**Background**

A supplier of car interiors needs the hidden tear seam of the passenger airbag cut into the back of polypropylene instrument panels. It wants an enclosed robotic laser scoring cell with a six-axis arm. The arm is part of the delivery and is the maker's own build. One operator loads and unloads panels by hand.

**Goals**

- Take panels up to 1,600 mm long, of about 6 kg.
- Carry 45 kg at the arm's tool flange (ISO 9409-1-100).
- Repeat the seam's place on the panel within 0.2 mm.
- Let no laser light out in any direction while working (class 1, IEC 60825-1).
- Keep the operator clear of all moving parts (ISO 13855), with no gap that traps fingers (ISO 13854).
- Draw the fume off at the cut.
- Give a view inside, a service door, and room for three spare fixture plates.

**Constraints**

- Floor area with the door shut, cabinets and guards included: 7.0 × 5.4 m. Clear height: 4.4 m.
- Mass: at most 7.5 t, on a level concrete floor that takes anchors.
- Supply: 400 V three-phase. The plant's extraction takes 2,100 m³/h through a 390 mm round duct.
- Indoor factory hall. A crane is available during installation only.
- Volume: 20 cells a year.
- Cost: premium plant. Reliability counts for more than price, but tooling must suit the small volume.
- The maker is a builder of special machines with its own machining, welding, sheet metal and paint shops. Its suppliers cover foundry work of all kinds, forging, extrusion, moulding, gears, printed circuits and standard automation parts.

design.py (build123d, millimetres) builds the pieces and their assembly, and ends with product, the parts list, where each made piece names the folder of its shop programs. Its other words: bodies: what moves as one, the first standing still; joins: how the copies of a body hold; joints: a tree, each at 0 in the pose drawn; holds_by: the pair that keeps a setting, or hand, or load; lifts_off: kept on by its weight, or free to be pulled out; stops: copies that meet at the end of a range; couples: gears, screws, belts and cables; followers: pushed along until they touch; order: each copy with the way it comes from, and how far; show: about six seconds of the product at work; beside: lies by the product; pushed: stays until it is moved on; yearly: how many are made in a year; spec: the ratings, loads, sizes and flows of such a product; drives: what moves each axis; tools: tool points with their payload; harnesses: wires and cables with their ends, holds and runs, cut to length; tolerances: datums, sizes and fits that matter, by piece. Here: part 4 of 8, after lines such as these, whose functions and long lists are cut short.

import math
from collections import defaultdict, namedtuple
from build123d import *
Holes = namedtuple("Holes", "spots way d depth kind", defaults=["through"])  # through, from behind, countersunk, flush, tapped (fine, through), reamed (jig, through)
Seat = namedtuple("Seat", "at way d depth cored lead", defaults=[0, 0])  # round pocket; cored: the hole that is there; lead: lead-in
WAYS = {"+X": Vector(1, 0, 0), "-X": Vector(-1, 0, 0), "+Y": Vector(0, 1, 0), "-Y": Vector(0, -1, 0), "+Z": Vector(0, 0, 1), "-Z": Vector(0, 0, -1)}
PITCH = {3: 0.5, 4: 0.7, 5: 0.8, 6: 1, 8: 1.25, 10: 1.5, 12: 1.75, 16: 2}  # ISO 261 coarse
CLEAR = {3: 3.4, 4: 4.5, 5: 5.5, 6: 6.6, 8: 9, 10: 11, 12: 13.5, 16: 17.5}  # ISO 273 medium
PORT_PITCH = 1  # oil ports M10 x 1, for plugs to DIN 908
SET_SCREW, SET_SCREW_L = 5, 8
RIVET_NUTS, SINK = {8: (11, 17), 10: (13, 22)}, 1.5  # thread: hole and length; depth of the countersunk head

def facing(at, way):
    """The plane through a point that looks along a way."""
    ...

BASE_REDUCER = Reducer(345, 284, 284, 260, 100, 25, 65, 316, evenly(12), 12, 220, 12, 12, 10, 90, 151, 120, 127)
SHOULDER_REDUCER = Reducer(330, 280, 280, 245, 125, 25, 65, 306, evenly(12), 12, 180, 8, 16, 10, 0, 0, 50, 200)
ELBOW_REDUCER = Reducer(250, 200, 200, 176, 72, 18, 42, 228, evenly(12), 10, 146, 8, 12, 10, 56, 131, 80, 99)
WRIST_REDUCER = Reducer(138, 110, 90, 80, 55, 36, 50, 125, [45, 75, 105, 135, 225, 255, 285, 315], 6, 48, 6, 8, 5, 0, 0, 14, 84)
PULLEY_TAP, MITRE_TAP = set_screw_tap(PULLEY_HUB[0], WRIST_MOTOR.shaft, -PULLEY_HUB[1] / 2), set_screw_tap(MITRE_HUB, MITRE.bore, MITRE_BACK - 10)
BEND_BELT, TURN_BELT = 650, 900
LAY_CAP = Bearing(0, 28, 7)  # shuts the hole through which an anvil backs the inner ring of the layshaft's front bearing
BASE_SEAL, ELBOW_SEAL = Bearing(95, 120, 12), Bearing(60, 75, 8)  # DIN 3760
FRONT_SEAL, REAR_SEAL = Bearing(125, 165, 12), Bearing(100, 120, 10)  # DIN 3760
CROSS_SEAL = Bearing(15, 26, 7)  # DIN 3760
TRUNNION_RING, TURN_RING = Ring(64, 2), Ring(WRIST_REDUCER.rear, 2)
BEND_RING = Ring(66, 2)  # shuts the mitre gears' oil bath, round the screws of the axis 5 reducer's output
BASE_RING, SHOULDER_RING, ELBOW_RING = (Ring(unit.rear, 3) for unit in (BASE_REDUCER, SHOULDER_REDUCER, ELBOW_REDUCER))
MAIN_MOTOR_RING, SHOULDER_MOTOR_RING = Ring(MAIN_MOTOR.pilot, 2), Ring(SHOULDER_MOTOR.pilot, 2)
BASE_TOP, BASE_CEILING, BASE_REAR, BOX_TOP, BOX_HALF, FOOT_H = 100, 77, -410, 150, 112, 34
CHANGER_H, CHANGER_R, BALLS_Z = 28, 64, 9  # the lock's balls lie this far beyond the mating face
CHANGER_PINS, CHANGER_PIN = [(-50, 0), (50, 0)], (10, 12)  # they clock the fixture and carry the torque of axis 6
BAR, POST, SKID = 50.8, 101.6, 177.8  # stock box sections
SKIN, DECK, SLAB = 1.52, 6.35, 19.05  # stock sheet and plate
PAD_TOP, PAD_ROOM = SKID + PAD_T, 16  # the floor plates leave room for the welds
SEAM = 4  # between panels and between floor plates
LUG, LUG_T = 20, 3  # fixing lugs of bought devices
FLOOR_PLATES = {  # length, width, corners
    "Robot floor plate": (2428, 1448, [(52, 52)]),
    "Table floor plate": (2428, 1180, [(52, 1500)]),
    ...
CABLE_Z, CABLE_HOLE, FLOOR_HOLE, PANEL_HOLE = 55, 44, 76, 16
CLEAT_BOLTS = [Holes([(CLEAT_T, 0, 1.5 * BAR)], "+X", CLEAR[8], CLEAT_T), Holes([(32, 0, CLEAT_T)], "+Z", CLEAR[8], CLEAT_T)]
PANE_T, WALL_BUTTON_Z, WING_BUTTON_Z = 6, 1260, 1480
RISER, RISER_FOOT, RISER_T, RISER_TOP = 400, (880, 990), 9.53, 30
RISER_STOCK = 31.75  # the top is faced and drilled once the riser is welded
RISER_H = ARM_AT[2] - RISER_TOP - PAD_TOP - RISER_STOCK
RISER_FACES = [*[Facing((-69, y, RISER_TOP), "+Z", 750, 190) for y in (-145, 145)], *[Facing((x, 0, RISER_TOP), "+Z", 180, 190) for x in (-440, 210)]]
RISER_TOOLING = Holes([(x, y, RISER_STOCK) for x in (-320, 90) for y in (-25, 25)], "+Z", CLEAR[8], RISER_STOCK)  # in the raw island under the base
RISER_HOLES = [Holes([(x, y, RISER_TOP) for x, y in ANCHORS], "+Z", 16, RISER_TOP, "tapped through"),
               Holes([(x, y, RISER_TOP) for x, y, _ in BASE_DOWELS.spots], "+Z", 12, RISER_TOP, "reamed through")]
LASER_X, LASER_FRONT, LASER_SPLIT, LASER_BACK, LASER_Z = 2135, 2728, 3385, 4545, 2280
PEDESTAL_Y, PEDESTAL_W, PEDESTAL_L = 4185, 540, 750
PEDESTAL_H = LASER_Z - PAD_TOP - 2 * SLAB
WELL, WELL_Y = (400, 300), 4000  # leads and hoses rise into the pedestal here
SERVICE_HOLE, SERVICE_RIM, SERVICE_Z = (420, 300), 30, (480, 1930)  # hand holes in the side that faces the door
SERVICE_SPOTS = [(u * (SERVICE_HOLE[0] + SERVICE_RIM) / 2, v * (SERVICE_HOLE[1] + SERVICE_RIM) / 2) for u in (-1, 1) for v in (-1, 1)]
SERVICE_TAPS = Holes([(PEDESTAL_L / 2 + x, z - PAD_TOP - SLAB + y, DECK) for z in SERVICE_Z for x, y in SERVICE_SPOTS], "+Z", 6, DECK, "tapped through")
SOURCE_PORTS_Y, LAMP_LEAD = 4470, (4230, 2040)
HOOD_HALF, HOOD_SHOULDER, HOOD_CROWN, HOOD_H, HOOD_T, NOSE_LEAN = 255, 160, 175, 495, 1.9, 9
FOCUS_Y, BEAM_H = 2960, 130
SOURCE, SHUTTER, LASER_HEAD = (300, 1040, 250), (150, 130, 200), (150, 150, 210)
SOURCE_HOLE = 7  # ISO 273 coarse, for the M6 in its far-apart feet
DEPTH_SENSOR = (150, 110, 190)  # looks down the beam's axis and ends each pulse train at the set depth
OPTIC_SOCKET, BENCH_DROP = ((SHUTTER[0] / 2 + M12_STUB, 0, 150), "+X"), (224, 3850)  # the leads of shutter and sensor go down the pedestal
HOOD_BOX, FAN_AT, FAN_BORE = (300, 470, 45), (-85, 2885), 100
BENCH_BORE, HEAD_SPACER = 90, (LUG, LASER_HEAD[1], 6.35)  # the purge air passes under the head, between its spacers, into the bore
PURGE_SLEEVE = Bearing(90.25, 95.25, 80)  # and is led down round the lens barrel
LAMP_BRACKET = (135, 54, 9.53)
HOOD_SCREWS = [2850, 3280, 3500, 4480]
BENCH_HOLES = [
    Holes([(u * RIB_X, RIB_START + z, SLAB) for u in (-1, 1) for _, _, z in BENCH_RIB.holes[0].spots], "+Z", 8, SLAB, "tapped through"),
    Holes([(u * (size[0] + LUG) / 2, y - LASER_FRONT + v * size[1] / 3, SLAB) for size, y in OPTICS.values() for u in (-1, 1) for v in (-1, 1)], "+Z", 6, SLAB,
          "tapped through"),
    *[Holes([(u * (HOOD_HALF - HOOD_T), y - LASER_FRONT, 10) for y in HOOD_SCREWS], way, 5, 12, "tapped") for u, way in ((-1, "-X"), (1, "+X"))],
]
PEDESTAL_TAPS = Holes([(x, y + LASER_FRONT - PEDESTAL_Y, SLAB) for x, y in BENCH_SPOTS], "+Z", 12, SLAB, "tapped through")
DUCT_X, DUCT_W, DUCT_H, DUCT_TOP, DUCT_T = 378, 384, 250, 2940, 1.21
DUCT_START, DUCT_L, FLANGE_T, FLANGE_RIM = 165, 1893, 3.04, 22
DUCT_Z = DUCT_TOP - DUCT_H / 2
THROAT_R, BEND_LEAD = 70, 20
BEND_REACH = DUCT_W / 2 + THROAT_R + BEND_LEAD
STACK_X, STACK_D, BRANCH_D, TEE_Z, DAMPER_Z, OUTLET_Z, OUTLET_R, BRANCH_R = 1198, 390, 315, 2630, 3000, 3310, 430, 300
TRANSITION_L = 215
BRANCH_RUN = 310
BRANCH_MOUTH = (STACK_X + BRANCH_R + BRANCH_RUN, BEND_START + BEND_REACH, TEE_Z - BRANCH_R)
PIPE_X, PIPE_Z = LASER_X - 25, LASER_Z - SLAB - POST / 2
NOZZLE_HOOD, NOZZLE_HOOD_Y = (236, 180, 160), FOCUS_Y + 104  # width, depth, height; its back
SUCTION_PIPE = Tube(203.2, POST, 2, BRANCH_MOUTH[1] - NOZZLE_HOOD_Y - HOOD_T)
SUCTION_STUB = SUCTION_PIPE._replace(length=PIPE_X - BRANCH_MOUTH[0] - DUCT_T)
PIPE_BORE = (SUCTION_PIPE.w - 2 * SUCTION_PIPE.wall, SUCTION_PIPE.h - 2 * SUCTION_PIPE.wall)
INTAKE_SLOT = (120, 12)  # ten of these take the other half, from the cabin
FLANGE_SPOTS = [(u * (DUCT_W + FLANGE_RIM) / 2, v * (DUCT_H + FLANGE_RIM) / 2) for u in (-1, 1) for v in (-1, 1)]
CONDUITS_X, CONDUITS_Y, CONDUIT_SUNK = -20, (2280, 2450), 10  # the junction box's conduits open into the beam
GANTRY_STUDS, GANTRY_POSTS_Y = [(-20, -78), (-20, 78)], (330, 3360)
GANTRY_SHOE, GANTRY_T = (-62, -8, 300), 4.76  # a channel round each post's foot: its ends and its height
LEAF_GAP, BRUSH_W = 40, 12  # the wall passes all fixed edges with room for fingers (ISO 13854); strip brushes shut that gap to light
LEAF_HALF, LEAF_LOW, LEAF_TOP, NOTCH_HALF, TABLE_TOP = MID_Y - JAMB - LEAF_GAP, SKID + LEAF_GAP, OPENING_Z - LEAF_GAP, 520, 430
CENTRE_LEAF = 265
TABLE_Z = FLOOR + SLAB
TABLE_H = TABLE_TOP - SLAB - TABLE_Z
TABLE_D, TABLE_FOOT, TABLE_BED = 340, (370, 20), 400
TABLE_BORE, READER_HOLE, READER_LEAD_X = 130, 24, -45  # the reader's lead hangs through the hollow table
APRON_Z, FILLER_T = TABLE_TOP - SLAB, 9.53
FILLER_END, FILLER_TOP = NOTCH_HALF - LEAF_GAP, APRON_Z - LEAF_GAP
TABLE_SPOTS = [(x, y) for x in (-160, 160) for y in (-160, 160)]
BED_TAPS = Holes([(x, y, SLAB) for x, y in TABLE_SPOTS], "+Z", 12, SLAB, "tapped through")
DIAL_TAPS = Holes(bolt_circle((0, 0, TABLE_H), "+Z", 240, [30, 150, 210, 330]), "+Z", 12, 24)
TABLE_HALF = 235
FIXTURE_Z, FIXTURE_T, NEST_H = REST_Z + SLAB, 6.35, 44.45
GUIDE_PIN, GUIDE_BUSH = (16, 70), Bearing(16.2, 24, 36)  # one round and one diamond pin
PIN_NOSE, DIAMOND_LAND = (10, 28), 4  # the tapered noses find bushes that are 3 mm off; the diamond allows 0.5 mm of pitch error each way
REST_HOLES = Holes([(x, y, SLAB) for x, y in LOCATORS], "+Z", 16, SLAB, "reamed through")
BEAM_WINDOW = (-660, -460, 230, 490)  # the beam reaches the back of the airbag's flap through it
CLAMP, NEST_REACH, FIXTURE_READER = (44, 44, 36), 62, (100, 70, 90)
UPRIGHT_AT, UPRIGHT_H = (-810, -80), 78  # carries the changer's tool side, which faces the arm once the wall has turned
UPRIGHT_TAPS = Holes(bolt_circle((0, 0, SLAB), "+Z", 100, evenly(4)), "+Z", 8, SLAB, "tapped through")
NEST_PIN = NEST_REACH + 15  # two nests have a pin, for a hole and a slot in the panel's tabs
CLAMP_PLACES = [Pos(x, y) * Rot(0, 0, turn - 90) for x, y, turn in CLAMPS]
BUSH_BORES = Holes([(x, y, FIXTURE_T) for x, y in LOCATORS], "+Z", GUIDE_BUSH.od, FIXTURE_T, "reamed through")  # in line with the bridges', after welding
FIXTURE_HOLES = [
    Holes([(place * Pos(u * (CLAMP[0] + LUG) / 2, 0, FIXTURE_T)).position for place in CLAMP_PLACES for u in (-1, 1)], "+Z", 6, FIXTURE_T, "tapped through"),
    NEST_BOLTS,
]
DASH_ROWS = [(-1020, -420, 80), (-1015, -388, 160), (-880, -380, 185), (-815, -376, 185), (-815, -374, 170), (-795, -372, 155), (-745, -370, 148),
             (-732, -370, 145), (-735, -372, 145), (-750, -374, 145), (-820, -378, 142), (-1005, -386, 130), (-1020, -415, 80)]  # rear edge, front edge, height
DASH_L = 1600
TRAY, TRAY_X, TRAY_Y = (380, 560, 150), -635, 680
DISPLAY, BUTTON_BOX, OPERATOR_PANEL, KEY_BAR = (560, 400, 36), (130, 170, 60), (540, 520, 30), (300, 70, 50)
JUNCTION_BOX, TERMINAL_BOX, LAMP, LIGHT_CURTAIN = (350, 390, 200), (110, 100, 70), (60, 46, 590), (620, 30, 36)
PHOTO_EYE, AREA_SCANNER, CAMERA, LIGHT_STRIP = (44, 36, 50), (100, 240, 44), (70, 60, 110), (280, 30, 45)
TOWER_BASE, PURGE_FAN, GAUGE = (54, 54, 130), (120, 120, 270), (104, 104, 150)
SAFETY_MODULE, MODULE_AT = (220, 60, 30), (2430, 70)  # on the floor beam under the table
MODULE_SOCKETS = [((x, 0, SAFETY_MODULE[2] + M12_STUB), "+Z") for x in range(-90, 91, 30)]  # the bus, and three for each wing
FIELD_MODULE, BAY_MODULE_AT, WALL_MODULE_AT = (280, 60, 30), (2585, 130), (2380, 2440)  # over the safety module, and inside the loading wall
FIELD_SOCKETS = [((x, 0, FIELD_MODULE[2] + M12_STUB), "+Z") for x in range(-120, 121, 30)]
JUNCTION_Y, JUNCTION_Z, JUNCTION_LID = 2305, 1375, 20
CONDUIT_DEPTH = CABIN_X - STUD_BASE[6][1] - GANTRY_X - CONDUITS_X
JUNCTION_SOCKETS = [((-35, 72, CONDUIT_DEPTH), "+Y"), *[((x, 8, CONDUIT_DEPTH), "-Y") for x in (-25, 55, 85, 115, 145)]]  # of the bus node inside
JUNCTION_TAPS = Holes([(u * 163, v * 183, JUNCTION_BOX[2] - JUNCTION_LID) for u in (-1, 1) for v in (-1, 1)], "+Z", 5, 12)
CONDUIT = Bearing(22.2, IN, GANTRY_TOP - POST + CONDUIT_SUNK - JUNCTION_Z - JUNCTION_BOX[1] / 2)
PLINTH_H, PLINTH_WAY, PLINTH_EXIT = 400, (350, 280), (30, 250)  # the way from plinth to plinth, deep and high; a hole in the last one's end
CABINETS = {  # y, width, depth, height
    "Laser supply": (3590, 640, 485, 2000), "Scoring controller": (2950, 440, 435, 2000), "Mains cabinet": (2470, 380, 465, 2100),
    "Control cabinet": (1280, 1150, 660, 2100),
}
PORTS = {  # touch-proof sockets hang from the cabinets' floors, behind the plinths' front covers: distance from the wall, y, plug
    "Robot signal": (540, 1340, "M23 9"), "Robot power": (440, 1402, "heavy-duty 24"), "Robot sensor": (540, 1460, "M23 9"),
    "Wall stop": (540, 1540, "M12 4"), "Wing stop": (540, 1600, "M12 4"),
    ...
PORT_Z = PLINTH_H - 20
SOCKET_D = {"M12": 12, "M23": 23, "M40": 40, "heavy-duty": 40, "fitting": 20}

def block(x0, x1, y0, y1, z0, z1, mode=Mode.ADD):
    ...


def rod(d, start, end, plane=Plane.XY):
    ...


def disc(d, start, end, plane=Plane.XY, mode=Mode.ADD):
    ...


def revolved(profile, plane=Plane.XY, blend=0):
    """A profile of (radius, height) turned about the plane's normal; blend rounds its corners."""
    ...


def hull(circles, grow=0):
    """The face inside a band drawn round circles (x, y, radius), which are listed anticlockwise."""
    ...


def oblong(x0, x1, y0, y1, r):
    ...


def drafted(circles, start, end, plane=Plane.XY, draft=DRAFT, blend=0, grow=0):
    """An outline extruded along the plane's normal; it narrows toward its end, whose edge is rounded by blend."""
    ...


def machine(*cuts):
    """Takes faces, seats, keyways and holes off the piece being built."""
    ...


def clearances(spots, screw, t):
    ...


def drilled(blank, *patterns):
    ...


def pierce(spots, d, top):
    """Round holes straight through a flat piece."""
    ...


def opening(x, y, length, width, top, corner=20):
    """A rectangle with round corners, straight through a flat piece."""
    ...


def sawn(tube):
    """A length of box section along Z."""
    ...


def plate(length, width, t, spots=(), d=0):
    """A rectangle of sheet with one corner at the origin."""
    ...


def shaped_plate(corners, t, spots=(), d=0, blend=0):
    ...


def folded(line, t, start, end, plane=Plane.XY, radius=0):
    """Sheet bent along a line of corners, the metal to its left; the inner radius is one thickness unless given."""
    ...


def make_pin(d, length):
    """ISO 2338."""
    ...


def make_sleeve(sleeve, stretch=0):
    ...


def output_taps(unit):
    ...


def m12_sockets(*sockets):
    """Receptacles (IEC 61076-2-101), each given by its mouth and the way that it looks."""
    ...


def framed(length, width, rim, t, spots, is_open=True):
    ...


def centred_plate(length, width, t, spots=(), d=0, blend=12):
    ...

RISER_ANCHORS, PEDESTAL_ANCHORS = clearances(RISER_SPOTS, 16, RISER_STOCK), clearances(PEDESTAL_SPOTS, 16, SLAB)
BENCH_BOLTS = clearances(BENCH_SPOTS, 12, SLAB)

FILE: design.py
def riser_foot_blank():
    return centred_plate(*RISER_FOOT, RISER_STOCK)


def make_riser_foot():
    return drilled(riser_foot_blank(), RISER_ANCHORS)


def make_riser_wall():
    return plate(RISER - RISER_T, RISER_H, RISER_T)


def make_riser_gusset():
    return shaped_plate([(0, 0), (220, 0), (220, 25), (25, 520), (0, 520)], 12.7)


def riser_top_blank():
    """Closed and smooth under the loop of the arm's harness; the front tooling holes vent the riser"""
    return shaped_plate([(BASE_REAR, -205), (272, -205), (272, 205), (BASE_REAR, 205)], RISER_STOCK, blend=20)


def make_riser_top():
    with BuildPart() as top:
        add(riser_top_blank())
        machine(RISER_TOOLING, *RISER_FACES, *RISER_HOLES)
    return top.part


def pedestal_foot_blank():
    with BuildPart() as foot:
        add(centred_plate(700, 800, SLAB))
        opening(0, WELL_Y - PEDESTAL_Y, *WELL, SLAB)
    return foot.part


def make_pedestal_foot():
    return drilled(pedestal_foot_blank(), PEDESTAL_ANCHORS)


def pipe_notched(wall, x):
    """The suction pipe lies in a notch in a pedestal wall's upper edge"""
    with BuildPart() as notched:
        add(wall)
        opening(x, PEDESTAL_H, SUCTION_PIPE.w, 2 * SUCTION_PIPE.h, DECK, 2 * SUCTION_PIPE.wall)
    return notched.part


def make_pedestal_side():
    with BuildPart() as wall:
        add(plate(PEDESTAL_L, PEDESTAL_H, DECK, [(PEDESTAL_L / 2 + 104 * (k - 2.5), 454) for k in range(6)], 80))
        pierce([(LAMP_LEAD[0] - PEDESTAL_Y + PEDESTAL_L / 2, LAMP_LEAD[1] - PAD_TOP - SLAB)], PANEL_HOLE, DECK)
    return pipe_notched(wall.part, BRANCH_MOUTH[1] - PEDESTAL_Y + PEDESTAL_L / 2)


def service_side_blank():
    with BuildPart() as wall:
        add(plate(PEDESTAL_L, PEDESTAL_H, DECK, [(PEDESTAL_L / 2, WALL_BUTTON_Z - PAD_TOP - SLAB)], PANEL_HOLE))
        for z in SERVICE_Z:
            opening(PEDESTAL_L / 2, z - PAD_TOP - SLAB, *SERVICE_HOLE, DECK)
    return wall.part


def make_service_side():
    return drilled(service_side_blank(), SERVICE_TAPS)


def make_service_cover():
    return framed(*SERVICE_HOLE, SERVICE_RIM, FLANGE_T, SERVICE_SPOTS, is_open=False)


def make_pedestal_end():
    return pipe_notched(plate(PEDESTAL_W - 2 * DECK, PEDESTAL_H, DECK), PIPE_X - LASER_X + PEDESTAL_W / 2 - DECK)


def pedestal_top_blank():
    return drilled(centred_plate(PEDESTAL_W, PEDESTAL_L, SLAB, [(0, SOURCE_PORTS_Y - PEDESTAL_Y)], 110, 4),
                   Holes([(BENCH_DROP[0], BENCH_DROP[1] - PEDESTAL_Y, SLAB)], "+Z", 32, SLAB))


def make_pedestal_top():
    with BuildPart() as top:
        add(pedestal_top_blank())
        machine(PEDESTAL_TAPS)
    return top.part


def optical_plate_blank():
    half, length = HOOD_HALF - HOOD_T, LASER_BACK - LASER_FRONT - 2
    with BuildPart() as bench:
        add(shaped_plate([(-half, 6), (half, 6), (half, length), (-half, length)], SLAB))
        pierce([(0, y - LASER_FRONT) for y in (FOCUS_Y, SOURCE_PORTS_Y)], BENCH_BORE, SLAB)
        pierce([(BENCH_DROP[0], BENCH_DROP[1] - LASER_FRONT)], 32, SLAB)
    return bench.part


def make_optical_plate():
    with BuildPart() as bench:
        add(optical_plate_blank())
        machine(*BENCH_HOLES, BENCH_BOLTS)
    return bench.part


HOOD_LINE = [(HOOD_HALF, 2), (HOOD_HALF, HOOD_SHOULDER), (HOOD_CROWN, HOOD_H), (-HOOD_CROWN, HOOD_H), (-HOOD_HALF, HOOD_SHOULDER), (-HOOD_HALF, 2)]
NOSE_LINE = [(0, 2), (0, HOOD_SHOULDER), ((HOOD_H - HOOD_SHOULDER) * math.tan(math.radians(NOSE_LEAN)), HOOD_H)]
LASER_LID = (290, 1080)


def hood(start, end):
    with BuildPart() as cover:
        add(folded(HOOD_LINE, HOOD_T, LASER_FRONT - end, LASER_FRONT - start, Plane.XZ))
        machine(Holes([(HOOD_HALF, y - LASER_FRONT, 10) for y in HOOD_SCREWS if start < y < end], "+X", CLEAR[5], 2 * HOOD_HALF))
    return cover.part


def make_laser_hood():
    return hood(LASER_SPLIT + 2, LASER_BACK)


def make_head_hood():
    with BuildPart() as cover:
        add(hood(LASER_FRONT, LASER_SPLIT - 2))
        with BuildSketch(Plane.YZ):
            Polygon(*NOSE_LINE[1:], (0, HOOD_H), align=None)
        extrude(amount=HOOD_HALF, both=True, mode=Mode.SUBTRACT)
        machine(Holes([(FAN_AT[0], FAN_AT[1] - LASER_FRONT, HOOD_H)], "+Z", FAN_BORE, HOOD_T))  # the purge air leaves round the lens
    return cover.part


def make_hood_nose():
    with BuildPart() as nose:
        add(folded(NOSE_LINE, HOOD_T, -HOOD_HALF, HOOD_HALF, Plane.YZ))
        with BuildSketch(Plane.XZ):
            Polygon(*[(x, z + 2 * (z > 2)) for x, z in HOOD_LINE], align=None)
        extrude(amount=HOOD_H, both=True, mode=Mode.INTERSECT)
    return nose.part


def make_hood_box():
    x, y, depth, ease = HOOD_BOX[0] / 2, HOOD_BOX[1] / 2, HOOD_BOX[2], 3 * HOOD_T
    with BuildPart() as box:
        add(folded([(-x, depth), (-x, 0), (x, 0), (x, depth)], HOOD_T, ease - y, y - ease, Plane.XZ))
        add(folded([(-y, depth), (-y, 0), (y, 0), (y, depth)], HOOD_T, ease - x, x - ease, Plane.YZ))
    return box.part


def make_hood_end():
    return shaped_plate(HOOD_LINE, HOOD_T, blend=3)


def make_laser_lid():
    return centred_plate(*LASER_LID, FLANGE_T)


def make_hood_handle():
    with BuildPart() as handle:
        add(drafted(oblong(-55, 55, -14, 14, 10), 0, 32, draft=0))
        block(-38, 38, -14, 14, 0, 22, Mode.SUBTRACT)
    return handle.part


def make_wing_knob():
    with BuildPart() as knob:
        add(revolved([(0, 0), (10, 0), (10, 12), (22, 16), (22, 24), (0, 24)]))
        fillet(knob.edges().sort_by(Axis.Z)[-1], 4)
    return knob.part


def optic_spots(size):
    return [(u * (size[0] + LUG) / 2, v * size[1] / 3) for u in (-1, 1) for v in (-1, 1)]


def optic(size, tube, *sockets, hole=CLEAR[6]):
    """A housed unit on the optical plate, with the beam tube that leads on to the next"""
    length, width, height = size
    with BuildPart() as unit:
        add(centred_plate(length + 2 * LUG, width, 8, optic_spots(size), hole, 4))
        block(-length / 2, length / 2, -width / 2, width / 2, 0, height)
        if tube:
            disc(50, width / 2, width / 2 + tube, facing((0, 0, BEAM_H), "-Y"))
        m12_sockets(*sockets)
    return unit.part


def make_laser_source():
    return optic(SOURCE, 54, hole=SOURCE_HOLE)


def make_laser_shutter():
    return optic(SHUTTER, 89, OPTIC_SOCKET)


def make_depth_sensor():
    return optic(DEPTH_SENSOR, 79, OPTIC_SOCKET)


def make_laser_head():
    with BuildPart() as head:
        add(optic(LASER_HEAD, 0))
        add(revolved([(0, 0), (40, 0), (40, -90), (28, -100), (28, -130), (5, -190), (0, -190)]))  # lens and gas nozzle
    return head.part


def make_head_spacer():
    return centred_plate(*HEAD_SPACER, [(0, y) for x, y in optic_spots(LASER_HEAD) if x > 0], CLEAR[6], 4)


def make_purge_sleeve():
    return make_sleeve(PURGE_SLEEVE)


def make_lamp_bracket():
    return plate(*LAMP_BRACKET)


def make_gantry_corner():
    return shaped_plate([(0, 0), (-250, 0), (-250, -POST), (-POST, -250), (0, -250)], 4.76)


def make_gantry_gusset():
    return shaped_plate([(0, 0), (170, 0), (170, -15), (15, -260), (0, -260)], 12.7)


def make_gantry_cap():
    return centred_plate(POST * math.sqrt(2) - 4, POST - 2, FLANGE_T, blend=8)


def make_gantry_shoe():
    (front, back, height), half = GANTRY_SHOE, BAR + GANTRY_T
    with BuildPart() as shoe:
        add(folded([(back, half), (front, half), (front, -half), (back, -half)], GANTRY_T, 0, height))
    return shoe.part


def make_gantry_foot():
    return shaped_plate([(-66, -102), (BAR, -102), (BAR, 102), (-66, 102)], 12.7, GANTRY_STUDS, 20, 6)


# ---------------------------------------------------------------- extraction


def make_duct_half():
    """Two of these angles close one straight length."""
    w, h = DUCT_W / 2, DUCT_H / 2
    with BuildPart() as half:
        add(folded([(w - DUCT_T, h), (-w, h), (-w, -h)], DUCT_T, 0, DUCT_L))
    return half.part


def make_duct_floor():
    """The lower angle, with intake slots along the cabin"""
    with BuildPart() as half:
        add(make_duct_half())
        with BuildSketch(Plane.XZ.offset(-DUCT_H / 2)):
            with Locations((0, DUCT_L / 2)), GridLocations(0, 400, 1, 4):
                SlotOverall(*INTAKE_SLOT)
        extrude(amount=DUCT_T, mode=Mode.SUBTRACT)
    return half.part


def make_duct_flange():
    return framed(DUCT_W - 2 * DUCT_T, DUCT_H - 2 * DUCT_T, FLANGE_RIM, FLANGE_T, FLANGE_SPOTS)


def make_duct_grille():
    with BuildPart() as grille:
        with BuildSketch():
            Rectangle(DUCT_W, DUCT_H)
            with GridLocations(0, 40, 1, 2):
                SlotOverall(*INTAKE_SLOT, mode=Mode.SUBTRACT)
        extrude(amount=DUCT_T)
    return grille.part


def bend_wall(radius):
    """The inner or outer wall of the bend, about the bend's centre."""
    with BuildPart() as wall:
        add(folded([(BEND_LEAD, radius), (-radius, radius), (-radius, -BEND_LEAD)], DUCT_T, DUCT_T, DUCT_H - DUCT_T, radius=radius - DUCT_T))
    return wall.part


def make_bend_heel():
    return bend_wall(THROAT_R + DUCT_W)


def make_bend_throat():
    return bend_wall(THROAT_R + DUCT_T)


def make_bend_cheek():
    outer = THROAT_R + DUCT_W
    with BuildPart() as cheek:
        with BuildSketch():
            Circle(outer)
            Circle(THROAT_R, mode=Mode.SUBTRACT)
            Rectangle(outer, outer, align=(Align.MAX, Align.MIN), mode=Mode.INTERSECT)
        extrude(amount=DUCT_T)
        block(0, BEND_LEAD, THROAT_R, outer, 0, DUCT_T)
        block(-outer, -THROAT_R, -BEND_LEAD, 0, 0, DUCT_T)
    return cheek.part


def make_duct_transition():
    with BuildPart() as transition:
        for wall, mode in ((0, Mode.ADD), (2.4, Mode.SUBTRACT)):
            with BuildSketch(Plane.XY.offset(FLANGE_T)):
                RectangleRounded(DUCT_W - wall + 2, DUCT_H - wall + 2, 6)
            with BuildSketch(Plane.XY.offset(TRANSITION_L)):
                RectangleRounded(BRANCH_D - wall, BRANCH_D - wall, (BRANCH_D - wall) / 2 - 0.5)
            loft(ruled=True, mode=mode)
        add(framed(DUCT_W - 8, DUCT_H - 8, FLANGE_RIM + 3, FLANGE_T, FLANGE_SPOTS))
    return transition.part


TEE_REACH = STACK_X - DUCT_X - BEND_REACH - FLANGE_T - TRANSITION_L


def make_duct_tee():
    branch = facing((0, 0, DUCT_Z - TEE_Z), "-X")
    with BuildPart() as tee:
        for wall, mode in ((0, Mode.ADD), (1.2, Mode.SUBTRACT)):
            add(revolved([(0, 0), (BRANCH_D / 2 - wall, 0), (BRANCH_D / 2 + 8 - wall, 20), (STACK_D / 2 - wall, DAMPER_Z - TEE_Z), (0, DAMPER_Z - TEE_Z)]),
                mode=mode)
            disc(BRANCH_D - 2 * wall, 0, TEE_REACH, branch, mode)
    return tee.part


def make_duct_damper():
    with BuildPart() as damper:
        disc(STACK_D, 0, OUTLET_Z - DAMPER_Z)
        for z in (10, 150, 280):
            disc(STACK_D + 24, z, z + 18)
        disc(STACK_D - 2.4, 0, OUTLET_Z - DAMPER_Z, mode=Mode.SUBTRACT)
        block(-1, 1, -STACK_D / 2 + 1, STACK_D / 2 - 1, 40, 270)  # blade
    return damper.part

def duct_elbow(d, radius, run, bead=0):
    """Rises from z = 0, turns toward +X and runs on to a rolled rim."""
    mouth = facing((radius, 0, radius), "+X")
    with BuildPart() as elbow:
        with BuildSketch():
            Circle(d / 2)
            Rectangle(d + 5, 6)  # seams of the pressed halves
            Circle(d / 2 - 1.2, mode=Mode.SUBTRACT)
        revolve(axis=Axis((radius, 0, 0), (0, 1, 0)), revolution_arc=90)
        add(revolved([(d / 2 - 1.2, 0), (d / 2 + 4, 0), (d / 2 + 4, 8), (d / 2, 8), (d / 2, run - 8), (d / 2 + 6, run - 8), (d / 2 + 6, run),
                      (d / 2 - 1.2, run)], mouth))
        if bead:
            add(revolved([(d / 2 - 1, bead - 8), (d / 2 + 5, bead - 3), (d / 2 + 5, bead + 3), (d / 2 - 1, bead + 8)], mouth))
    return elbow.part


def make_outlet_elbow():
    return duct_elbow(STACK_D, OUTLET_R, 30)


def make_branch_elbow():
    return duct_elbow(BRANCH_D, BRANCH_R, BRANCH_RUN, 190)


def mitred(tube):
    """Its far end is cut at 45 degrees; the length holds on the centre line."""
    with BuildPart() as length:
        add(sawn(tube._replace(length=tube.length + tube.w)))
        split(bisect_by=Plane((0, 0, tube.length), z_dir=(1, 0, -1)))
    return length.part


def make_suction_stub():
    return mitred(SUCTION_STUB)


def make_suction_pipe():
    return mitred(SUCTION_PIPE)


def make_branch_cap():
    """It is open where the flat duct and the round branch overlap."""
    with BuildSketch() as mouth:
        with Locations((0, PIPE_Z - BRANCH_MOUTH[2])):
            Rectangle(*PIPE_BORE)
        Circle(BRANCH_D / 2 - DUCT_T, mode=Mode.INTERSECT)
        fillet(mouth.vertices(), 3)
    with BuildPart() as cap:
        with BuildSketch() as outline:
            Circle(BRANCH_D / 2 + 6)
            with Locations((0, PIPE_Z - BRANCH_MOUTH[2])):
                Rectangle(SUCTION_PIPE.w + 6, SUCTION_PIPE.h + 2)
            fillet(outline.vertices().filter_by(lambda corner: corner.Y < -1), 3)
            add(mouth.sketch, mode=Mode.SUBTRACT)
        extrude(amount=DUCT_T)
    return cap.part


def make_nozzle_hood():
    width, depth, height = NOZZLE_HOOD
    with BuildPart() as skirt:
        add(folded([(-width / 2, 0), (-width / 2, -depth), (width / 2, -depth), (width / 2, 0)], HOOD_T, -height, 0))
    return skirt.part


def make_nozzle_hood_back():
    width, _, height = NOZZLE_HOOD
    with BuildPart() as back:
        block(-width / 2, width / 2, -height, 0, 0, HOOD_T)
        opening(0, PIPE_Z - LASER_Z, *PIPE_BORE, HOOD_T, SUCTION_PIPE.wall)
    return back.part


# ---------------------------------------------------------------- turning wall and fixture


def table_bed_blank():
    return centred_plate(TABLE_BED, TABLE_BED, SLAB, [(READER_LEAD_X, 0)], READER_HOLE)


def make_table_bed():
    with BuildPart() as bed:
        add(table_bed_blank())
        machine(BED_TAPS)
    return bed.part


TABLE_SOCKETS = [(235, y, 75) for y in (22, -22)]  # power and feedback


def make_table_drive():
    with BuildPart() as drive:
        add(centred_plate(TABLE_FOOT[0], *TABLE_FOOT, TABLE_SPOTS, CLEAR[12]))
        disc(TABLE_D, 20, TABLE_H - 30)
        disc(TABLE_D - 20, 20, TABLE_H - 20)  # reaches into the dial's skirt
        block(-180, -40, -250, -60, 40, 150)  # input stage and servo motor
        block(-168, -52, -400, -250, 18, 134)
        block(150, 215, -45, 45, 40, 110)  # terminal box
        add([rod(26, -20, 0, facing(mouth, "+X")) for mouth in TABLE_SOCKETS])
        disc(40, 20, 160, Plane((-160, -160, 0)), Mode.SUBTRACT)
        disc(TABLE_BORE, 0, TABLE_H, mode=Mode.SUBTRACT)
        disc(260.1, TABLE_H - 90, TABLE_H, mode=Mode.SUBTRACT)
        disc(280.1, TABLE_H - 70.05, TABLE_H - 49.95, mode=Mode.SUBTRACT)
    return drive.part


def make_table_dial():
    with BuildPart() as dial:
        disc(TABLE_D, TABLE_H - 28, TABLE_H)
        disc(TABLE_D - 18, TABLE_H - 28, TABLE_H - 18, mode=Mode.SUBTRACT)
        disc(260, TABLE_H - 90, TABLE_H)
        disc(280, TABLE_H - 70, TABLE_H - 50)
        disc(TABLE_BORE, 0, TABLE_H, mode=Mode.SUBTRACT)
        machine(DIAL_TAPS)
    return dial.part


DIAL_BOLTS = clearances(DIAL_TAPS.spots, 12, SLAB)


def table_plate_blank():
    return shaped_plate([(-230, -TABLE_HALF), (130, -TABLE_HALF), (130, TABLE_HALF), (-230, TABLE_HALF)], SLAB, [(READER_LEAD_X, 0)], READER_HOLE, 30)


def make_table_plate():
    return drilled(table_plate_blank(), DIAL_BOLTS)


def make_turning_leaf():
    edge = CENTRE_LEAF + SEAM
    return shaped_plate([(edge, TABLE_TOP), (NOTCH_HALF, TABLE_TOP), (NOTCH_HALF, LEAF_LOW), (LEAF_HALF, LEAF_LOW), (LEAF_HALF, LEAF_TOP), (edge, LEAF_TOP)],
                        SKIN)


def make_centre_leaf():
    return plate(2 * CENTRE_LEAF, LEAF_TOP - TABLE_TOP, SKIN)


def make_leaf_gusset():
    return shaped_plate([(0, 0), (170, 0), (170, 90), (20, 330), (0, 330)], FILLER_T)


def make_notch_filler():
    """It stands in the wall's middle plane and follows the drive, its foot and its bed."""
    bed, foot, drum, step = TABLE_BED / 2, TABLE_FOOT[0] / 2 + 0.5, TABLE_D / 2 + 0.5, TABLE_Z + TABLE_FOOT[1] + 0.5
    return shaped_plate([(bed, SKID), (FILLER_END, SKID), (FILLER_END, FILLER_TOP), (drum, FILLER_TOP), (drum, step), (foot, step), (foot, TABLE_Z),
                         (bed, TABLE_Z)], FILLER_T)


def make_brush(length):
    """Its steel holder lies on z = 0 and runs along X; the bristle strip is slid in after welding."""
    back, tip = BRUSH_W / 2, LEAF_GAP - 0.1
    with BuildPart() as brush:
        with BuildSketch(Plane.YZ):
            Polygon((-back, 0), (back, 0), (back, 6), (4, 6), (4, tip), (-4, tip), (-4, 6), (-back, 6), align=None)
        extrude(amount=length / 2 - 0.1, both=True)
    return brush.part


def fixture_rest_blank():
    return shaped_plate([(-700, -240), (-330, -240), (-330, 240), (-700, 240)], SLAB, blend=20)


def make_fixture_rest():
    with BuildPart() as rest:
        add(fixture_rest_blank())
        machine(REST_HOLES)
    return rest.part


def make_guide_pin(is_diamond=False):
    (d, length), (tip, taper) = GUIDE_PIN, PIN_NOSE
    r = d / 2 + 0.015
    with BuildPart() as pin:
        add(revolved([(0, 0), (r - 1, 0), (r, 1), (r, length - taper), (tip / 2, length), (0, length)]))
        if is_diamond:
            with BuildSketch(Plane.XY.offset(SLAB + 2)):
                Polygon((-r, DIAMOND_LAND / 2), (0, 0.7 * r), (r, DIAMOND_LAND / 2), (r, d), (-r, d), align=None)
                mirror(about=Plane.XZ)
            extrude(amount=length, dir=(0, 0, 1), mode=Mode.SUBTRACT)
    return pin.part


def fixture_plate_blank():
    corners = [(-210, -90), (-210, 90), (-345, 170), (-345, 460), (-285, 490), (-285, 630), (-400, 790), (-1000, 790), (-1000, 670), (-740, 480), (-730, 230),
               (-838, 195),
               (-838, -220), (-904, -265), (-904, -395), (-810, -480), (-1000, -670), (-1000, -790), (-400, -790), (-285, -630), (-285, -490), (-345, -460),
               (-345, -170)]
    with BuildPart() as blank:
        add(shaped_plate(corners, FIXTURE_T, [(-560, y) for y in (-620, -370, 0, 620)], 190, 12))
        extrude(hull(oblong(*BEAM_WINDOW, 20)), amount=FIXTURE_T, mode=Mode.SUBTRACT)
    return blank.part


def make_fixture_plate():
    with BuildPart() as fixture:
        add(fixture_plate_blank())
        machine(*FIXTURE_HOLES, BUSH_BORES)
    return fixture.part


def changer_upright_blank():
    return shaped_plate([(-75, -UPRIGHT_H), (75, -UPRIGHT_H), (75, 35), (35, 72), (-35, 72), (-75, 35)], SLAB, blend=4)


def make_changer_upright():
    return drilled(changer_upright_blank(), UPRIGHT_TAPS)


ADAPTER_BOLTS = clearances(UPRIGHT_TAPS.spots, 8, 21)


def make_changer_adapter():
    with BuildPart() as adapter:
        disc(128, 0, 30)
        disc(52.2, 8, 30, mode=Mode.SUBTRACT)
        disc(58, 26 - BALLS_Z, 34 - BALLS_Z, mode=Mode.SUBTRACT)  # groove for the lock's balls
        machine(*[Seat((x, y, 30), "+Z", CHANGER_PIN[0] + 0.04, CHANGER_PIN[1] + 2, 0, 1) for x, y in CHANGER_PINS])
        machine(*[Seat((x, y, 30), "+Z", 14.5, 30 - z) for x, y, z in ADAPTER_BOLTS.spots], ADAPTER_BOLTS)
    return adapter.part


def make_swing_clamp():
    with BuildPart() as clamp:
        add(device(CLAMP))
        disc(16.1, 8, CLAMP[2], mode=Mode.SUBTRACT)
        disc(24.1, 8, 14, mode=Mode.SUBTRACT)
    return clamp.part


def make_clamp_arm():
    """Loosened by its knob, it swings all round; tightened, its finger presses the panel's tab on the nest."""
    finger = NEST_H + 3
    with BuildPart() as arm:
        disc(24, 8, 14)
        disc(16, 8, finger + 22)
        block(-10, 10, -10, NEST_REACH - 12, finger, finger + 12)
        with BuildSketch(Plane.XY.offset(finger + 22)):
            Circle(20)
            with PolarLocations(23, 6):
                Circle(7, mode=Mode.SUBTRACT)
        extrude(amount=13)
    return arm.part


def dash_body(wall):
    with BuildPart() as body:
        for k, (rear, front, height) in enumerate(DASH_ROWS):
            with BuildSketch(Plane.XZ.offset((DASH_L / 2 - wall) * (1 - 2 * k / (len(DASH_ROWS) - 1)))) as section:
                a, b, top = rear + wall, front - wall, height - wall
                Polygon((a, -wall), (b, -wall), (b - 12, 0.45 * top), (b - 0.45 * (b - a), top), (a + 25, 0.85 * top), align=None)
                fillet(section.vertices().filter_by(lambda corner: corner.Y > 0), 30)
        loft()
    return body.part


def make_dashboard():
    with BuildPart() as dash:
        add(dash_body(0))
        add(dash_body(5), mode=Mode.SUBTRACT)
        add([place * Solid.make_box(50, 50, 3, Plane((-25, NEST_REACH - 25, 0))) for place in CLAMP_PLACES])  # clamping tabs
        add(CLAMP_PLACES[0] * rod(8.1, 0, 3, Plane((0, NEST_PIN, 0))), mode=Mode.SUBTRACT)
        add(CLAMP_PLACES[1] * drafted([(x, NEST_PIN, 4.05) for x in (-3, 3)], 0, 3, draft=0), mode=Mode.SUBTRACT)
        add(make_dashboard_duct(), mode=Mode.SUBTRACT)
        for x0, x1, y0, y1 in ((-720, -520, -690, -530), (-960, -800, -760, -680), (-900, -640, 670, 750), (-470, -430, -330, 420)):
            add(drafted(oblong(x0, x1, y0, y1, 18), 20, 220, draft=0), mode=Mode.SUBTRACT)  # cluster, side vents and demister
    return dash.part


def make_dashboard_duct():
    with BuildPart() as duct:
        add(drafted(oblong(-668, -578, -200, 560, 30), 110, 162, draft=6, blend=12))
        add(drafted([(-740, -450, 45), (-600, -440, 45), (-620, -215, 40), (-710, -260, 45)], 125, 196, draft=10, blend=20))
        for y in (-60, 150, 400):
            block(-650, -596, y - 4, y + 4, 155, 167)  # ribs
    return duct.part


def make_scrap_tray():
    x, y, h, ease = TRAY[0] / 2, TRAY[1] / 2, TRAY[2], 3 * HOOD_T
    with BuildPart() as tray:
        add(folded([(-x - 22, h), (-x, h), (-x, 0), (x, 0), (x, h), (x + 22, h)], HOOD_T, ease - y, y - ease, Plane.XZ))
        add(folded([(-y - 22, h), (-y, h), (-y, 0), (y, 0), (y, h), (y + 22, h)], HOOD_T, ease - x, x - ease, Plane.YZ))
    return tray.part


# ---------------------------------------------------------------- bought devices


def lug_spots(size):
    return [(side * (size[0] + LUG) / 2, 0) for side in (-1, 1)]


def lugs(size):
    return centred_plate(size[0] + 2 * LUG, LUG, LUG_T, lug_spots(size), CLEAR[6], 4)


def device(size, recess=0):
    """A housing between two fixing lugs, with a sunk face if it has one."""
    length, width, height = size
    with BuildPart() as housing:
        add(lugs(size))
        add(drafted(oblong(-length / 2, length / 2, -width / 2, width / 2, 5), 0, height, draft=0))
        if recess:
            block(recess - length / 2, length / 2 - recess, recess - width / 2, width / 2 - recess, height - 3, height, Mode.SUBTRACT)
    return housing.part


def make_operator_screen():
    return centred_plate(OPERATOR_PANEL[0] - 200, OPERATOR_PANEL[1] - 200, 3, blend=2)


def make_stop_button():
    with BuildPart() as button:
        add(revolved([(0, 0), (14, 0), (14, 16), (24, 16), (24, 26), (16, 32), (0, 32)]))
    return button.part


def make_button_box():
    with BuildPart() as box:
        add(device(BUTTON_BOX))
        for x in (-35, 0, 35):
            disc(24, 0, BUTTON_BOX[2] + 10, Plane((x, -45, 0)))
    return box.part


def make_safety_module():
    with BuildPart() as module:
        add(device(SAFETY_MODULE))
        m12_sockets(*MODULE_SOCKETS)
    return module.part


def make_field_module():
    with BuildPart() as module:
        add(device(FIELD_MODULE))
        m12_sockets(*FIELD_SOCKETS)
    return module.part


def make_area_scanner():
    """It hangs under a rail by its rear end."""
    length, width, height = AREA_SCANNER
    with BuildPart() as scanner:
        add(lugs(AREA_SCANNER))
        add(drafted(oblong(-length / 2, length / 2, -LUG, width - LUG, 5), 0, height, draft=0))
    return scanner.part


def make_junction_box():
    length, width, height = JUNCTION_BOX
    with BuildPart() as box:
        add(device((length, width, height - 24)))
        block(4 - length / 2, length / 2 - 4, 4 - width / 2, width / 2 - 4, 0, height - JUNCTION_LID)
        add(drafted(oblong(8 - length / 2, length / 2 - 8, 20 - width / 2, width / 2 - 20, 5), 4, height, draft=0), mode=Mode.SUBTRACT)
        block(-100, 160, 20, 60, 0, CONDUIT_DEPTH + 20)  # bus node
        m12_sockets(*JUNCTION_SOCKETS)
        machine(JUNCTION_TAPS, Holes([(y - JUNCTION_Y, -width / 2, CONDUIT_DEPTH) for y in CONDUITS_Y], "-Y", CONDUIT.bore, 20),
                Holes([(JUNCTION_SOCKETS[0][0][0], width / 2, CONDUIT_DEPTH)], "+Y", PANEL_HOLE, 20))
        add([rod(28, 0, 12, facing((-length / 2, y, z), "-X")) for y in (-135, -45, 45) for z in (90, 145)])  # push buttons
    return box.part


def make_junction_lid():
    with BuildPart() as lid:
        add(centred_plate(*JUNCTION_BOX[:2], JUNCTION_LID, [spot[:2] for spot in JUNCTION_TAPS.spots], CLEAR[5], 5))
        disc(26, 0, JUNCTION_LID + 6, Plane((140, 0, 0)))  # breather
    return lid.part


def make_conduit():
    return make_sleeve(CONDUIT)


def make_lamp():
    length, width, height = LAMP
    with BuildPart() as lamp:
        add(device((length, width, 70)))
        add(drafted(oblong(-length / 2, length / 2, -width / 2, width / 2, 12), height - 70, height, draft=0))
        for x in (-15, 15):
            disc(26, 70, height - 70, Plane((x, 0, 0)))
        add([drafted([(-15, 0, 18), (15, 0, 18)], z - 10, z + 10, draft=0) for z in (130, height - 130)])  # bands round the tubes
    return lamp.part


def make_camera():
    with BuildPart() as camera:
        add(device((*CAMERA[:2], 70)))
        disc(48, 70, CAMERA[2])
    return camera.part


def round_device(size, profile):
    with BuildPart() as body:
        add(lugs(size))
        add(revolved([(0, 0), (size[0] / 2, 0), *profile, (0, size[2])]))
    return body.part


def make_tower_base():
    return round_device(TOWER_BASE, [(27, 12), (10, 20), (10, 100), (22, 105), (22, 130)])


def make_tower_lens():
    return make_pin(44, 66)


def make_purge_fan():
    with BuildPart() as fan:
        add(round_device(PURGE_FAN, [(60, 225), (74, 225), (74, 270)]))
        block(-72, 72, -72, 72, 205, 225)
        disc(FAN_BORE, 0, PURGE_FAN[2], mode=Mode.SUBTRACT)
        disc(50, 150, 260)  # motor and impeller, on their stay
        block(-55, 55, -2, 2, 150, 260)
    return fan.part


def make_reference_pin():
    return round_device(GAUGE, [(52, 40), (44, 40), (44, 85), (24, 85), (24, 125), (3, 150)])


def cabinet_tap(name):
    _, width, _, height = CABINETS[name]
    return Holes([(CLEAT_BOLTS[1].spots[0][0], width / 2, height)], "+Z", 8, 20)


def plinth_taps(name):
    _, width, depth, _ = CABINETS[name]
    return Holes([(depth - 40, y, PLINTH_H / 2) for y in (25, width - 25)], "+X", 6, 14)


def make_plinth_cover(name):
    return plate(CABINETS[name][1] - 20, PLINTH_H - 10, HOOD_T, [(y - 10, z - 5) for _, y, z in plinth_taps(name).spots], CLEAR[6])


def make_cabinet(name):
    """The plinths are open in front until their covers go on; with the ducts between them they form one cable way"""
    (y, width, depth, height), (deep, high) = CABINETS[name], PLINTH_WAY
    doors, row = 2 if width > 800 else 1, sorted(start - y for start, *_ in CABINETS.values())
    onward = next((start for start in row if start > 0), 0)
    with BuildPart() as cabinet:
        block(0, depth - 22, 0, width, PLINTH_H, height)
        for start in (10, width - 40):  # the plinth's sides
            block(0, depth - 40, start, start + 30, 0, PLINTH_H)
        if onward:
            block(0, deep + 10, width - 10, onward + 9, 0, high + 10)
            block(0, deep, width / 2, onward + 9, 0, high, Mode.SUBTRACT)
        else:
            machine(Holes([(PLINTH_EXIT[0], width - 10, PLINTH_EXIT[1])], "+Y", PANEL_HOLE, 30))
        if row[0]:
            block(0, deep, 0, width / 2, 0, high, Mode.SUBTRACT)
        add([rod(SOCKET_D[kind.split()[0]], PORT_Z, PLINTH_H, Plane((x - SKIN, at_y - y, 0))) for x, at_y, kind in PORTS.values() if 0 < at_y - y < width])
        machine(cabinet_tap(name), plinth_taps(name))
        if not onward:
            block(depth - 62, depth - 32, width / 2 - 50, width / 2 + 50, height, height + 18)  # door stay
        for k in range(doors):  # doors with handle and louvres
            y0, y1 = k * width / doors + 3, (k + 1) * width / doors - 3
            block(depth - 22, depth, y0, y1, PLINTH_H + 4, height - 4)
            block(depth, depth + 20, y0 + 25, y0 + 55, 1000, 1180)
            for z in range(PLINTH_H + 100, PLINTH_H + 300, 40):
                block(depth - 6, depth, y0 + 70, y1 - 70, z, z + 18, Mode.SUBTRACT)
    return cabinet.part


# ---------------------------------------------------------------- parts list

PIECES, PLACES, BODIES, JOINS, ORDER = {}, defaultdict(list), defaultdict(list, cell=[]), [], []
ORANGE, WHITE, GREY, DARK, YELLOW = "#e8681c paint", "#f0f0f0 paint", "#949197 paint", "#3a3c3e paint", "#f0f028 paint"
STEEL, SHEET, ALLOY, CASTING, ZINC_SHEET = "mild steel S235", "steel DC01", "aluminium 6061-T6", "aluminium A356", "galvanised steel DX51D"
DUCT_COLOUR = "#c8d0ee paint"


def made(material, finish, *names):
    for name in names:
        PIECES[name] = {"folder": name.lower().replace(" ", "_"), "material": material, "finish": finish}


def thread(d, start, end, male=False, pitch=0):
    return {"male": male, "d": d, "pitch": pitch or PITCH.get(d, 1.5), "from": tuple(start), "to": tuple(end)}


def bought(name, sold_as, material, finish, grams, *taps, **more):
    threads = [thread(holes.d, spot, Vector(spot) - WAYS[holes.way] * holes.depth) for holes in taps for spot in holes.spots]
    PIECES[name] = {"bought": sold_as, "material": material, "finish": finish, "grams": grams, "threads": threads, **more}


made("ductile iron", ORANGE, "Base", "Turning frame", "Lower arm")
made(CASTING, ORANGE, "Elbow housing", "Gear case", "Rear cap", "Forearm", "Wrist housing", "Side cover", "Tilt housing")
made(ALLOY, ORANGE, "Gear lid")
made("case-hardening steel 16MnCr5", "ground steel", "Base pinion", "Base wheel", "Elbow pinion", "Elbow wheel", "Roll pinion", "Lay wheel", "Layshaft",
     "Roll wheel", "Roll ring")
made("alloy steel 42CrMo4", "bright steel", "Tube shaft", "Trunnion", "Cross shaft", "Tool flange", "Stop post", "Turn stop", "Shoulder stop", "Stop dog")
made(SHEET, ORANGE, "Hub cover", "Head cover", "Hand hole cover", "Service lid", "Button cover")
made(STEEL, "zinc steel", "Motor plate", "Interface bracket", "Dog cover", "Crush tube", "Bearing retainer")
made(STEEL, "#e01018 paint", "Cable shroud")
made(SHEET, WHITE, "Shroud flange")
made("FR4", "green", "Brake board", "Measuring board")
made(ALLOY, "aluminium", "Sensor saddle", "Sensor mast", "Sensor arm", "Optical plate", "Bench rib")
made(STEEL, WHITE, *FLOOR_PLATES, "Connector plate", "Side sill", "Short sill", "End sill", "Side head", "End head", "Side rail", "End rail", "Short rail",
     "Doorway rail", "Lintel",
     "Side ring", "End ring", "Tie beam", "Column cap", "Door bar", "Door rail", "Duct arm", "Duct rail", "Table bed", "Table plate", "Outrigger", "Cleat")
made(STEEL, GREY, "Side beam", "Cable beam", "Trunking", "End beam", "Cross beam", "Column", "Leaf head", "Leaf stile", "Leaf sill", "Leaf bridge",
     "Notch filler", "Pedestal foot", "Laser lid", "Leaf post", "Leaf apron", "Leaf gusset", "Door rebate", "Hinge rebate", "Door hatch")
made(STEEL, DARK, "Wall stud", "Jamb post", "Door stile", "Window frame", "Pedestal side", "Pedestal end", "Pedestal top", "Hanger bar", "Duct flange",
     "Fixture rest", "Lintel stud", "Conduit")
made(SHEET, GREY, "Side panel", "Lintel panel", "Narrow panel", "Wide panel", "Window panel", "Door panel", "Turning leaf", "Centre leaf")
made(STEEL, "#b4b4b8 paint", "Riser foot", "Riser wall", "Riser gusset", "Riser top")
made(SHEET, "#dfe3e4 paint", "Laser hood", "Head hood", "Hood end", "Hood nose", "Hood box")
made(STEEL, YELLOW, "Gantry side", "Gantry back", "Gantry post", "Gantry corner", "Gantry gusset", "Gantry foot", "Gantry shoe", "Gantry cap",
     "Floor strip", "Wall strip")
made(STEEL, WHITE, "Rack post", "Rack arm", "Lamp bracket")
made(ZINC_SHEET, DUCT_COLOUR, "Duct half", "Duct grille", "Bend heel", "Bend throat", "Bend cheek", "Duct floor", "Branch cap")
made(STEEL, DUCT_COLOUR, "Suction pipe", "Suction stub", "Nozzle hood", "Nozzle hood back")
made("aluminium 6063-T6", WHITE, "Wing post", "Wall post", "Narrow rail", "Wing rail", "Return rail")
made("aluminium 6063-T6", "#f040f0 paint", "Sensor bar")
made("aluminium 5052-H32", GREY, "Narrow infill", "Wing infill", "Return infill", "Wing gusset")
made(ALLOY, "black anodised aluminium", "Fixture plate", "Fixture spar", "Fixture bridge", "Fixture strut", "Changer upright")
made("acetal (POM)", "#e8e0a0 plastic", "Nest")
made("acrylic", "clear", "Window pane")
made(SHEET, "#2020f0 paint", "Scrap tray")
made(STEEL, GREY, "Bearer", "Riser pad", "Pedestal pad", "Anchor lug", "Long trunking", "Short trunking")
made(STEEL, WHITE, "Floor hatch", "Hatch ledge", "Tower rail")
made(STEEL, DARK, "Service side", "Service cover")
made(SHEET, GREY, "Gland panel", "Display panel")
made(ALLOY, "aluminium", "Head spacer", "Purge sleeve")

for name, rating, grams in (("Main", "130 frame, 4 kW, 12.7 N m, 9 A", 13000),
                            ("Shoulder", "180 frame, 7.5 kW at 4500 rpm, 21.5 N m and 18 A at standstill, 72 V per 1000 rpm", 21000),
                            ("Roll", "100 frame, 1 kW, 3.2 N m, 2.6 A", 6000), ("Wrist", "80 frame, 0.75 kW, 2.6 N m, 2 A", 3200)):
    sold_as = f"AC servo motor {rating}, 400 V, to 5000 rpm, with shaft seal, resolver and 24 V spring brake"
    bought(f"{name} motor", sold_as, "aluminium", ORANGE, 0.72 * grams)
    bought(f"{name} rotor", sold_as, "steel", "bright steel", 0.28 * grams)
for name, unit, sold_as, grams in (("Base", BASE_REDUCER, "hollow cycloidal reducer size 200, 35 to 1, 1960 N m, with main bearings", 42000),
                                   ("Shoulder", SHOULDER_REDUCER, "cycloidal reducer size 320, 161 to 1, 3136 N m, with main bearings", 44000),
                                   ("Elbow", ELBOW_REDUCER, "hollow cycloidal reducer size 100, 37 to 1, 980 N m, with main bearings", 18000),
                                   ("Bend", WRIST_REDUCER, "strain wave reducer unit 32, 80 to 1, 153 N m, with crossed roller bearing", 3200),
                                   ("Turn", WRIST_REDUCER, "strain wave reducer unit 32, 50 to 1, 99 N m, with crossed roller bearing", 3200)):
    bought(f"{name} reducer case", sold_as, "steel", "blackened steel" if unit == WRIST_REDUCER else "grey steel" if unit == BASE_REDUCER else ORANGE,
           0.44 * grams)
    bought(f"{name} reducer output", sold_as, "steel", "bright steel", 0.54 * grams, output_taps(unit))
    bought(f"{name} reducer input", sold_as, "steel", "bright steel", (0.05 if unit.bore else 0.02) * grams)
for name, sold_as, grams in (("Front", "cylindrical roller bearing NU1924 C3, 120 x 165 x 22", 1350),
                             ("Rear", "crossed roller bearing 11015, preloaded, 110 x 145 x 15", 750),
                             ("Fork", "thin section ball bearing 61820-2RS, 100 x 125 x 13", 310),
                             ("Lay", "deep groove ball bearing 6302 C3, 15 x 42 x 13", 82), ("Small", "deep groove ball bearing 6002-2Z C3, 15 x 32 x 9", 30)):
    for ring, share in (("inner", 0.3), ("outer", 0.7)):  # balls, cage and shields count with the outer ring
        bought(f"{name} bearing {ring}", sold_as, "bearing steel", "ground steel", share * grams)
for name, seal in (("Base", BASE_SEAL), ("Elbow", ELBOW_SEAL), ("Front", FRONT_SEAL), ("Rear", REAR_SEAL), ("Cross", CROSS_SEAL)):
    bought(f"{name} seal", "rotary shaft seal {} x {} x {}, type A, nbr".format(*seal), "rubber", "black rubber", seal.od // 2)
bought("Lay cap", f"gearbox end cap {LAY_CAP.od} x {LAY_CAP.width}, steel cup coated with nbr", "rubber", "black rubber", 7)
for name, size, grams in (("Wheel key", "10 x 7 x 26", 13), ("Lay key", "6 x 6 x 12", 3), ("Cross key", "5 x 5 x 14", 2.5)):
    bought(name, f"parallel key DIN 6885 A {size}", "steel", "bright steel", grams)
CLIP_SIZES = {"Trunk clip": 16, "Arm clip": 12.5, "Wrist clip": 8.5, "Motor clip": 8, "Lead clip": 3}
POST_SIZES = {"Short clip post": 30, "Clip post": 60, "Long clip post": 90}
for name, d in CLIP_SIZES.items():
    bought(name, f"cushioned harness clamp {d}, steel, M6 foot", "zinc steel", "zinc steel", 10)
for name, length in POST_SIZES.items():
    bought(name, f"male-female hexagon standoff M6 x {length} + 8", "steel", "zinc steel", 0.65 * length,
           threads=[thread(6, (0, 0, 0), (0, 0, -8), True), thread(6, (0, 0, length), (0, 0, length - 12))])
STUDS = {"Device stud": (6, 12, "steel", 8), "Alloy stud": (6, 12, "aluminium", 3), "Wing stud": (10, 20, "steel", 23), "Floor stud": (16, 40, "steel", 109)}
for name, (d, length, metal, grams) in STUDS.items():
    bought(name, f"weld stud M{d} x {length} on a round base, {metal}", metal, metal, grams, threads=[thread(d, (0, 0, 0), (0, 0, length), True)])
for name, sold_as in (("Dowel", "ISO2338 8x20"), ("Base dowel", "ISO2338 12x30"), ("Locating pin", "ISO2338 16x36"),
                      ("Standoff", "STANDOFF M3x10"),
                      ("Set screw", f"ISO4026 M{SET_SCREW}x{SET_SCREW_L}"), ("Hanger rod", "ROD M10x330")):
    PIECES[name] = {"bought": sold_as}
bought("Circlip", "external circlip DIN 471 105 x 4", "spring steel", "blackened steel", 80)
bought("Buffer", "polyurethane spring, 90 Shore A, 125 x 50 x 80", "rubber", "orange rubber", 990)
bought("Dog buffer", "polyurethane plug-in buffer 22 x 5, 90 Shore A", "rubber", "orange rubber", 4)
bought("Shoulder buffer", "polyurethane spring ISO 10069, 90 Shore A, 100 x 50 x 80", "rubber", "orange rubber", 570)
bought("Mitre shim", "shim rings DIN 988 14 x 20, a pack of 3 mm", "spring steel", "bright steel", 4)
bought("Oil plug", "screw plug DIN 908 M10 x 1 with copper ring DIN 7603", "steel", "zinc steel", 8,
       threads=[thread(10, (0, 0, 0), (0, 0, -7), True, PORT_PITCH)])
O_RINGS = {"Base O-ring": BASE_RING, "Shoulder O-ring": SHOULDER_RING, "Elbow O-ring": ELBOW_RING, "Main motor O-ring": MAIN_MOTOR_RING,
           "Shoulder motor O-ring": SHOULDER_MOTOR_RING, "Trunnion O-ring": TRUNNION_RING, "Turn O-ring": TURN_RING, "Bend O-ring": BEND_RING}
for name, ring in O_RINGS.items():
    PIECES[name] = {"bought": f"ORING {ring.bore}x{ring.cord}"}
for (d, (_, length)), grip, grams in zip(RIVET_NUTS.items(), ("1.5-4.5", "4-6.5"), (5, 8)):
    bought(f"Rivet nut M{d}", f"blind rivet nut M{d}, countersunk head, wall {grip}, steel", "steel", "zinc steel", grams,
           threads=[thread(d, (0, 0, d - length), (0, 0, -length))])
bought("Pulley", "timing pulley HTD 5M, 32 teeth, 15 mm belt, bore 14, keyway", "aluminium", "aluminium", 115, PULLEY_TAP)
for name, length in (("Bend belt", BEND_BELT), ("Turn belt", TURN_BELT)):
    bought(name, f"timing belt HTD 5M, 15 wide, endless, {length} long", "rubber", "black rubber", length // 18, flexible=True)
bought("Mitre gear", "hardened stock mitre gear, module 2, 24 teeth, bore 14, keyway", "steel", "blackened steel", 220, MITRE_TAP)
for name, grams in (("Tool changer", 1700), ("Changer collar", 300)):
    bought(name, "electric tool changer 50 kg, master side, ISO 9409-1-100: motorised ball lock, lock sensor and slip ring, 24 V, RS-485", "aluminium",
           "dark grey paint", grams)
bought("Changer adapter", "electric tool changer 50 kg, tool side", "aluminium", "dark grey paint", 900)
bought("Power socket", "heavy-duty bulkhead connector size 10 B, modular insert of 24 contacts, 400 V, 16 A and 40 A, two PE terminals", "aluminium", "grey paint", 190)
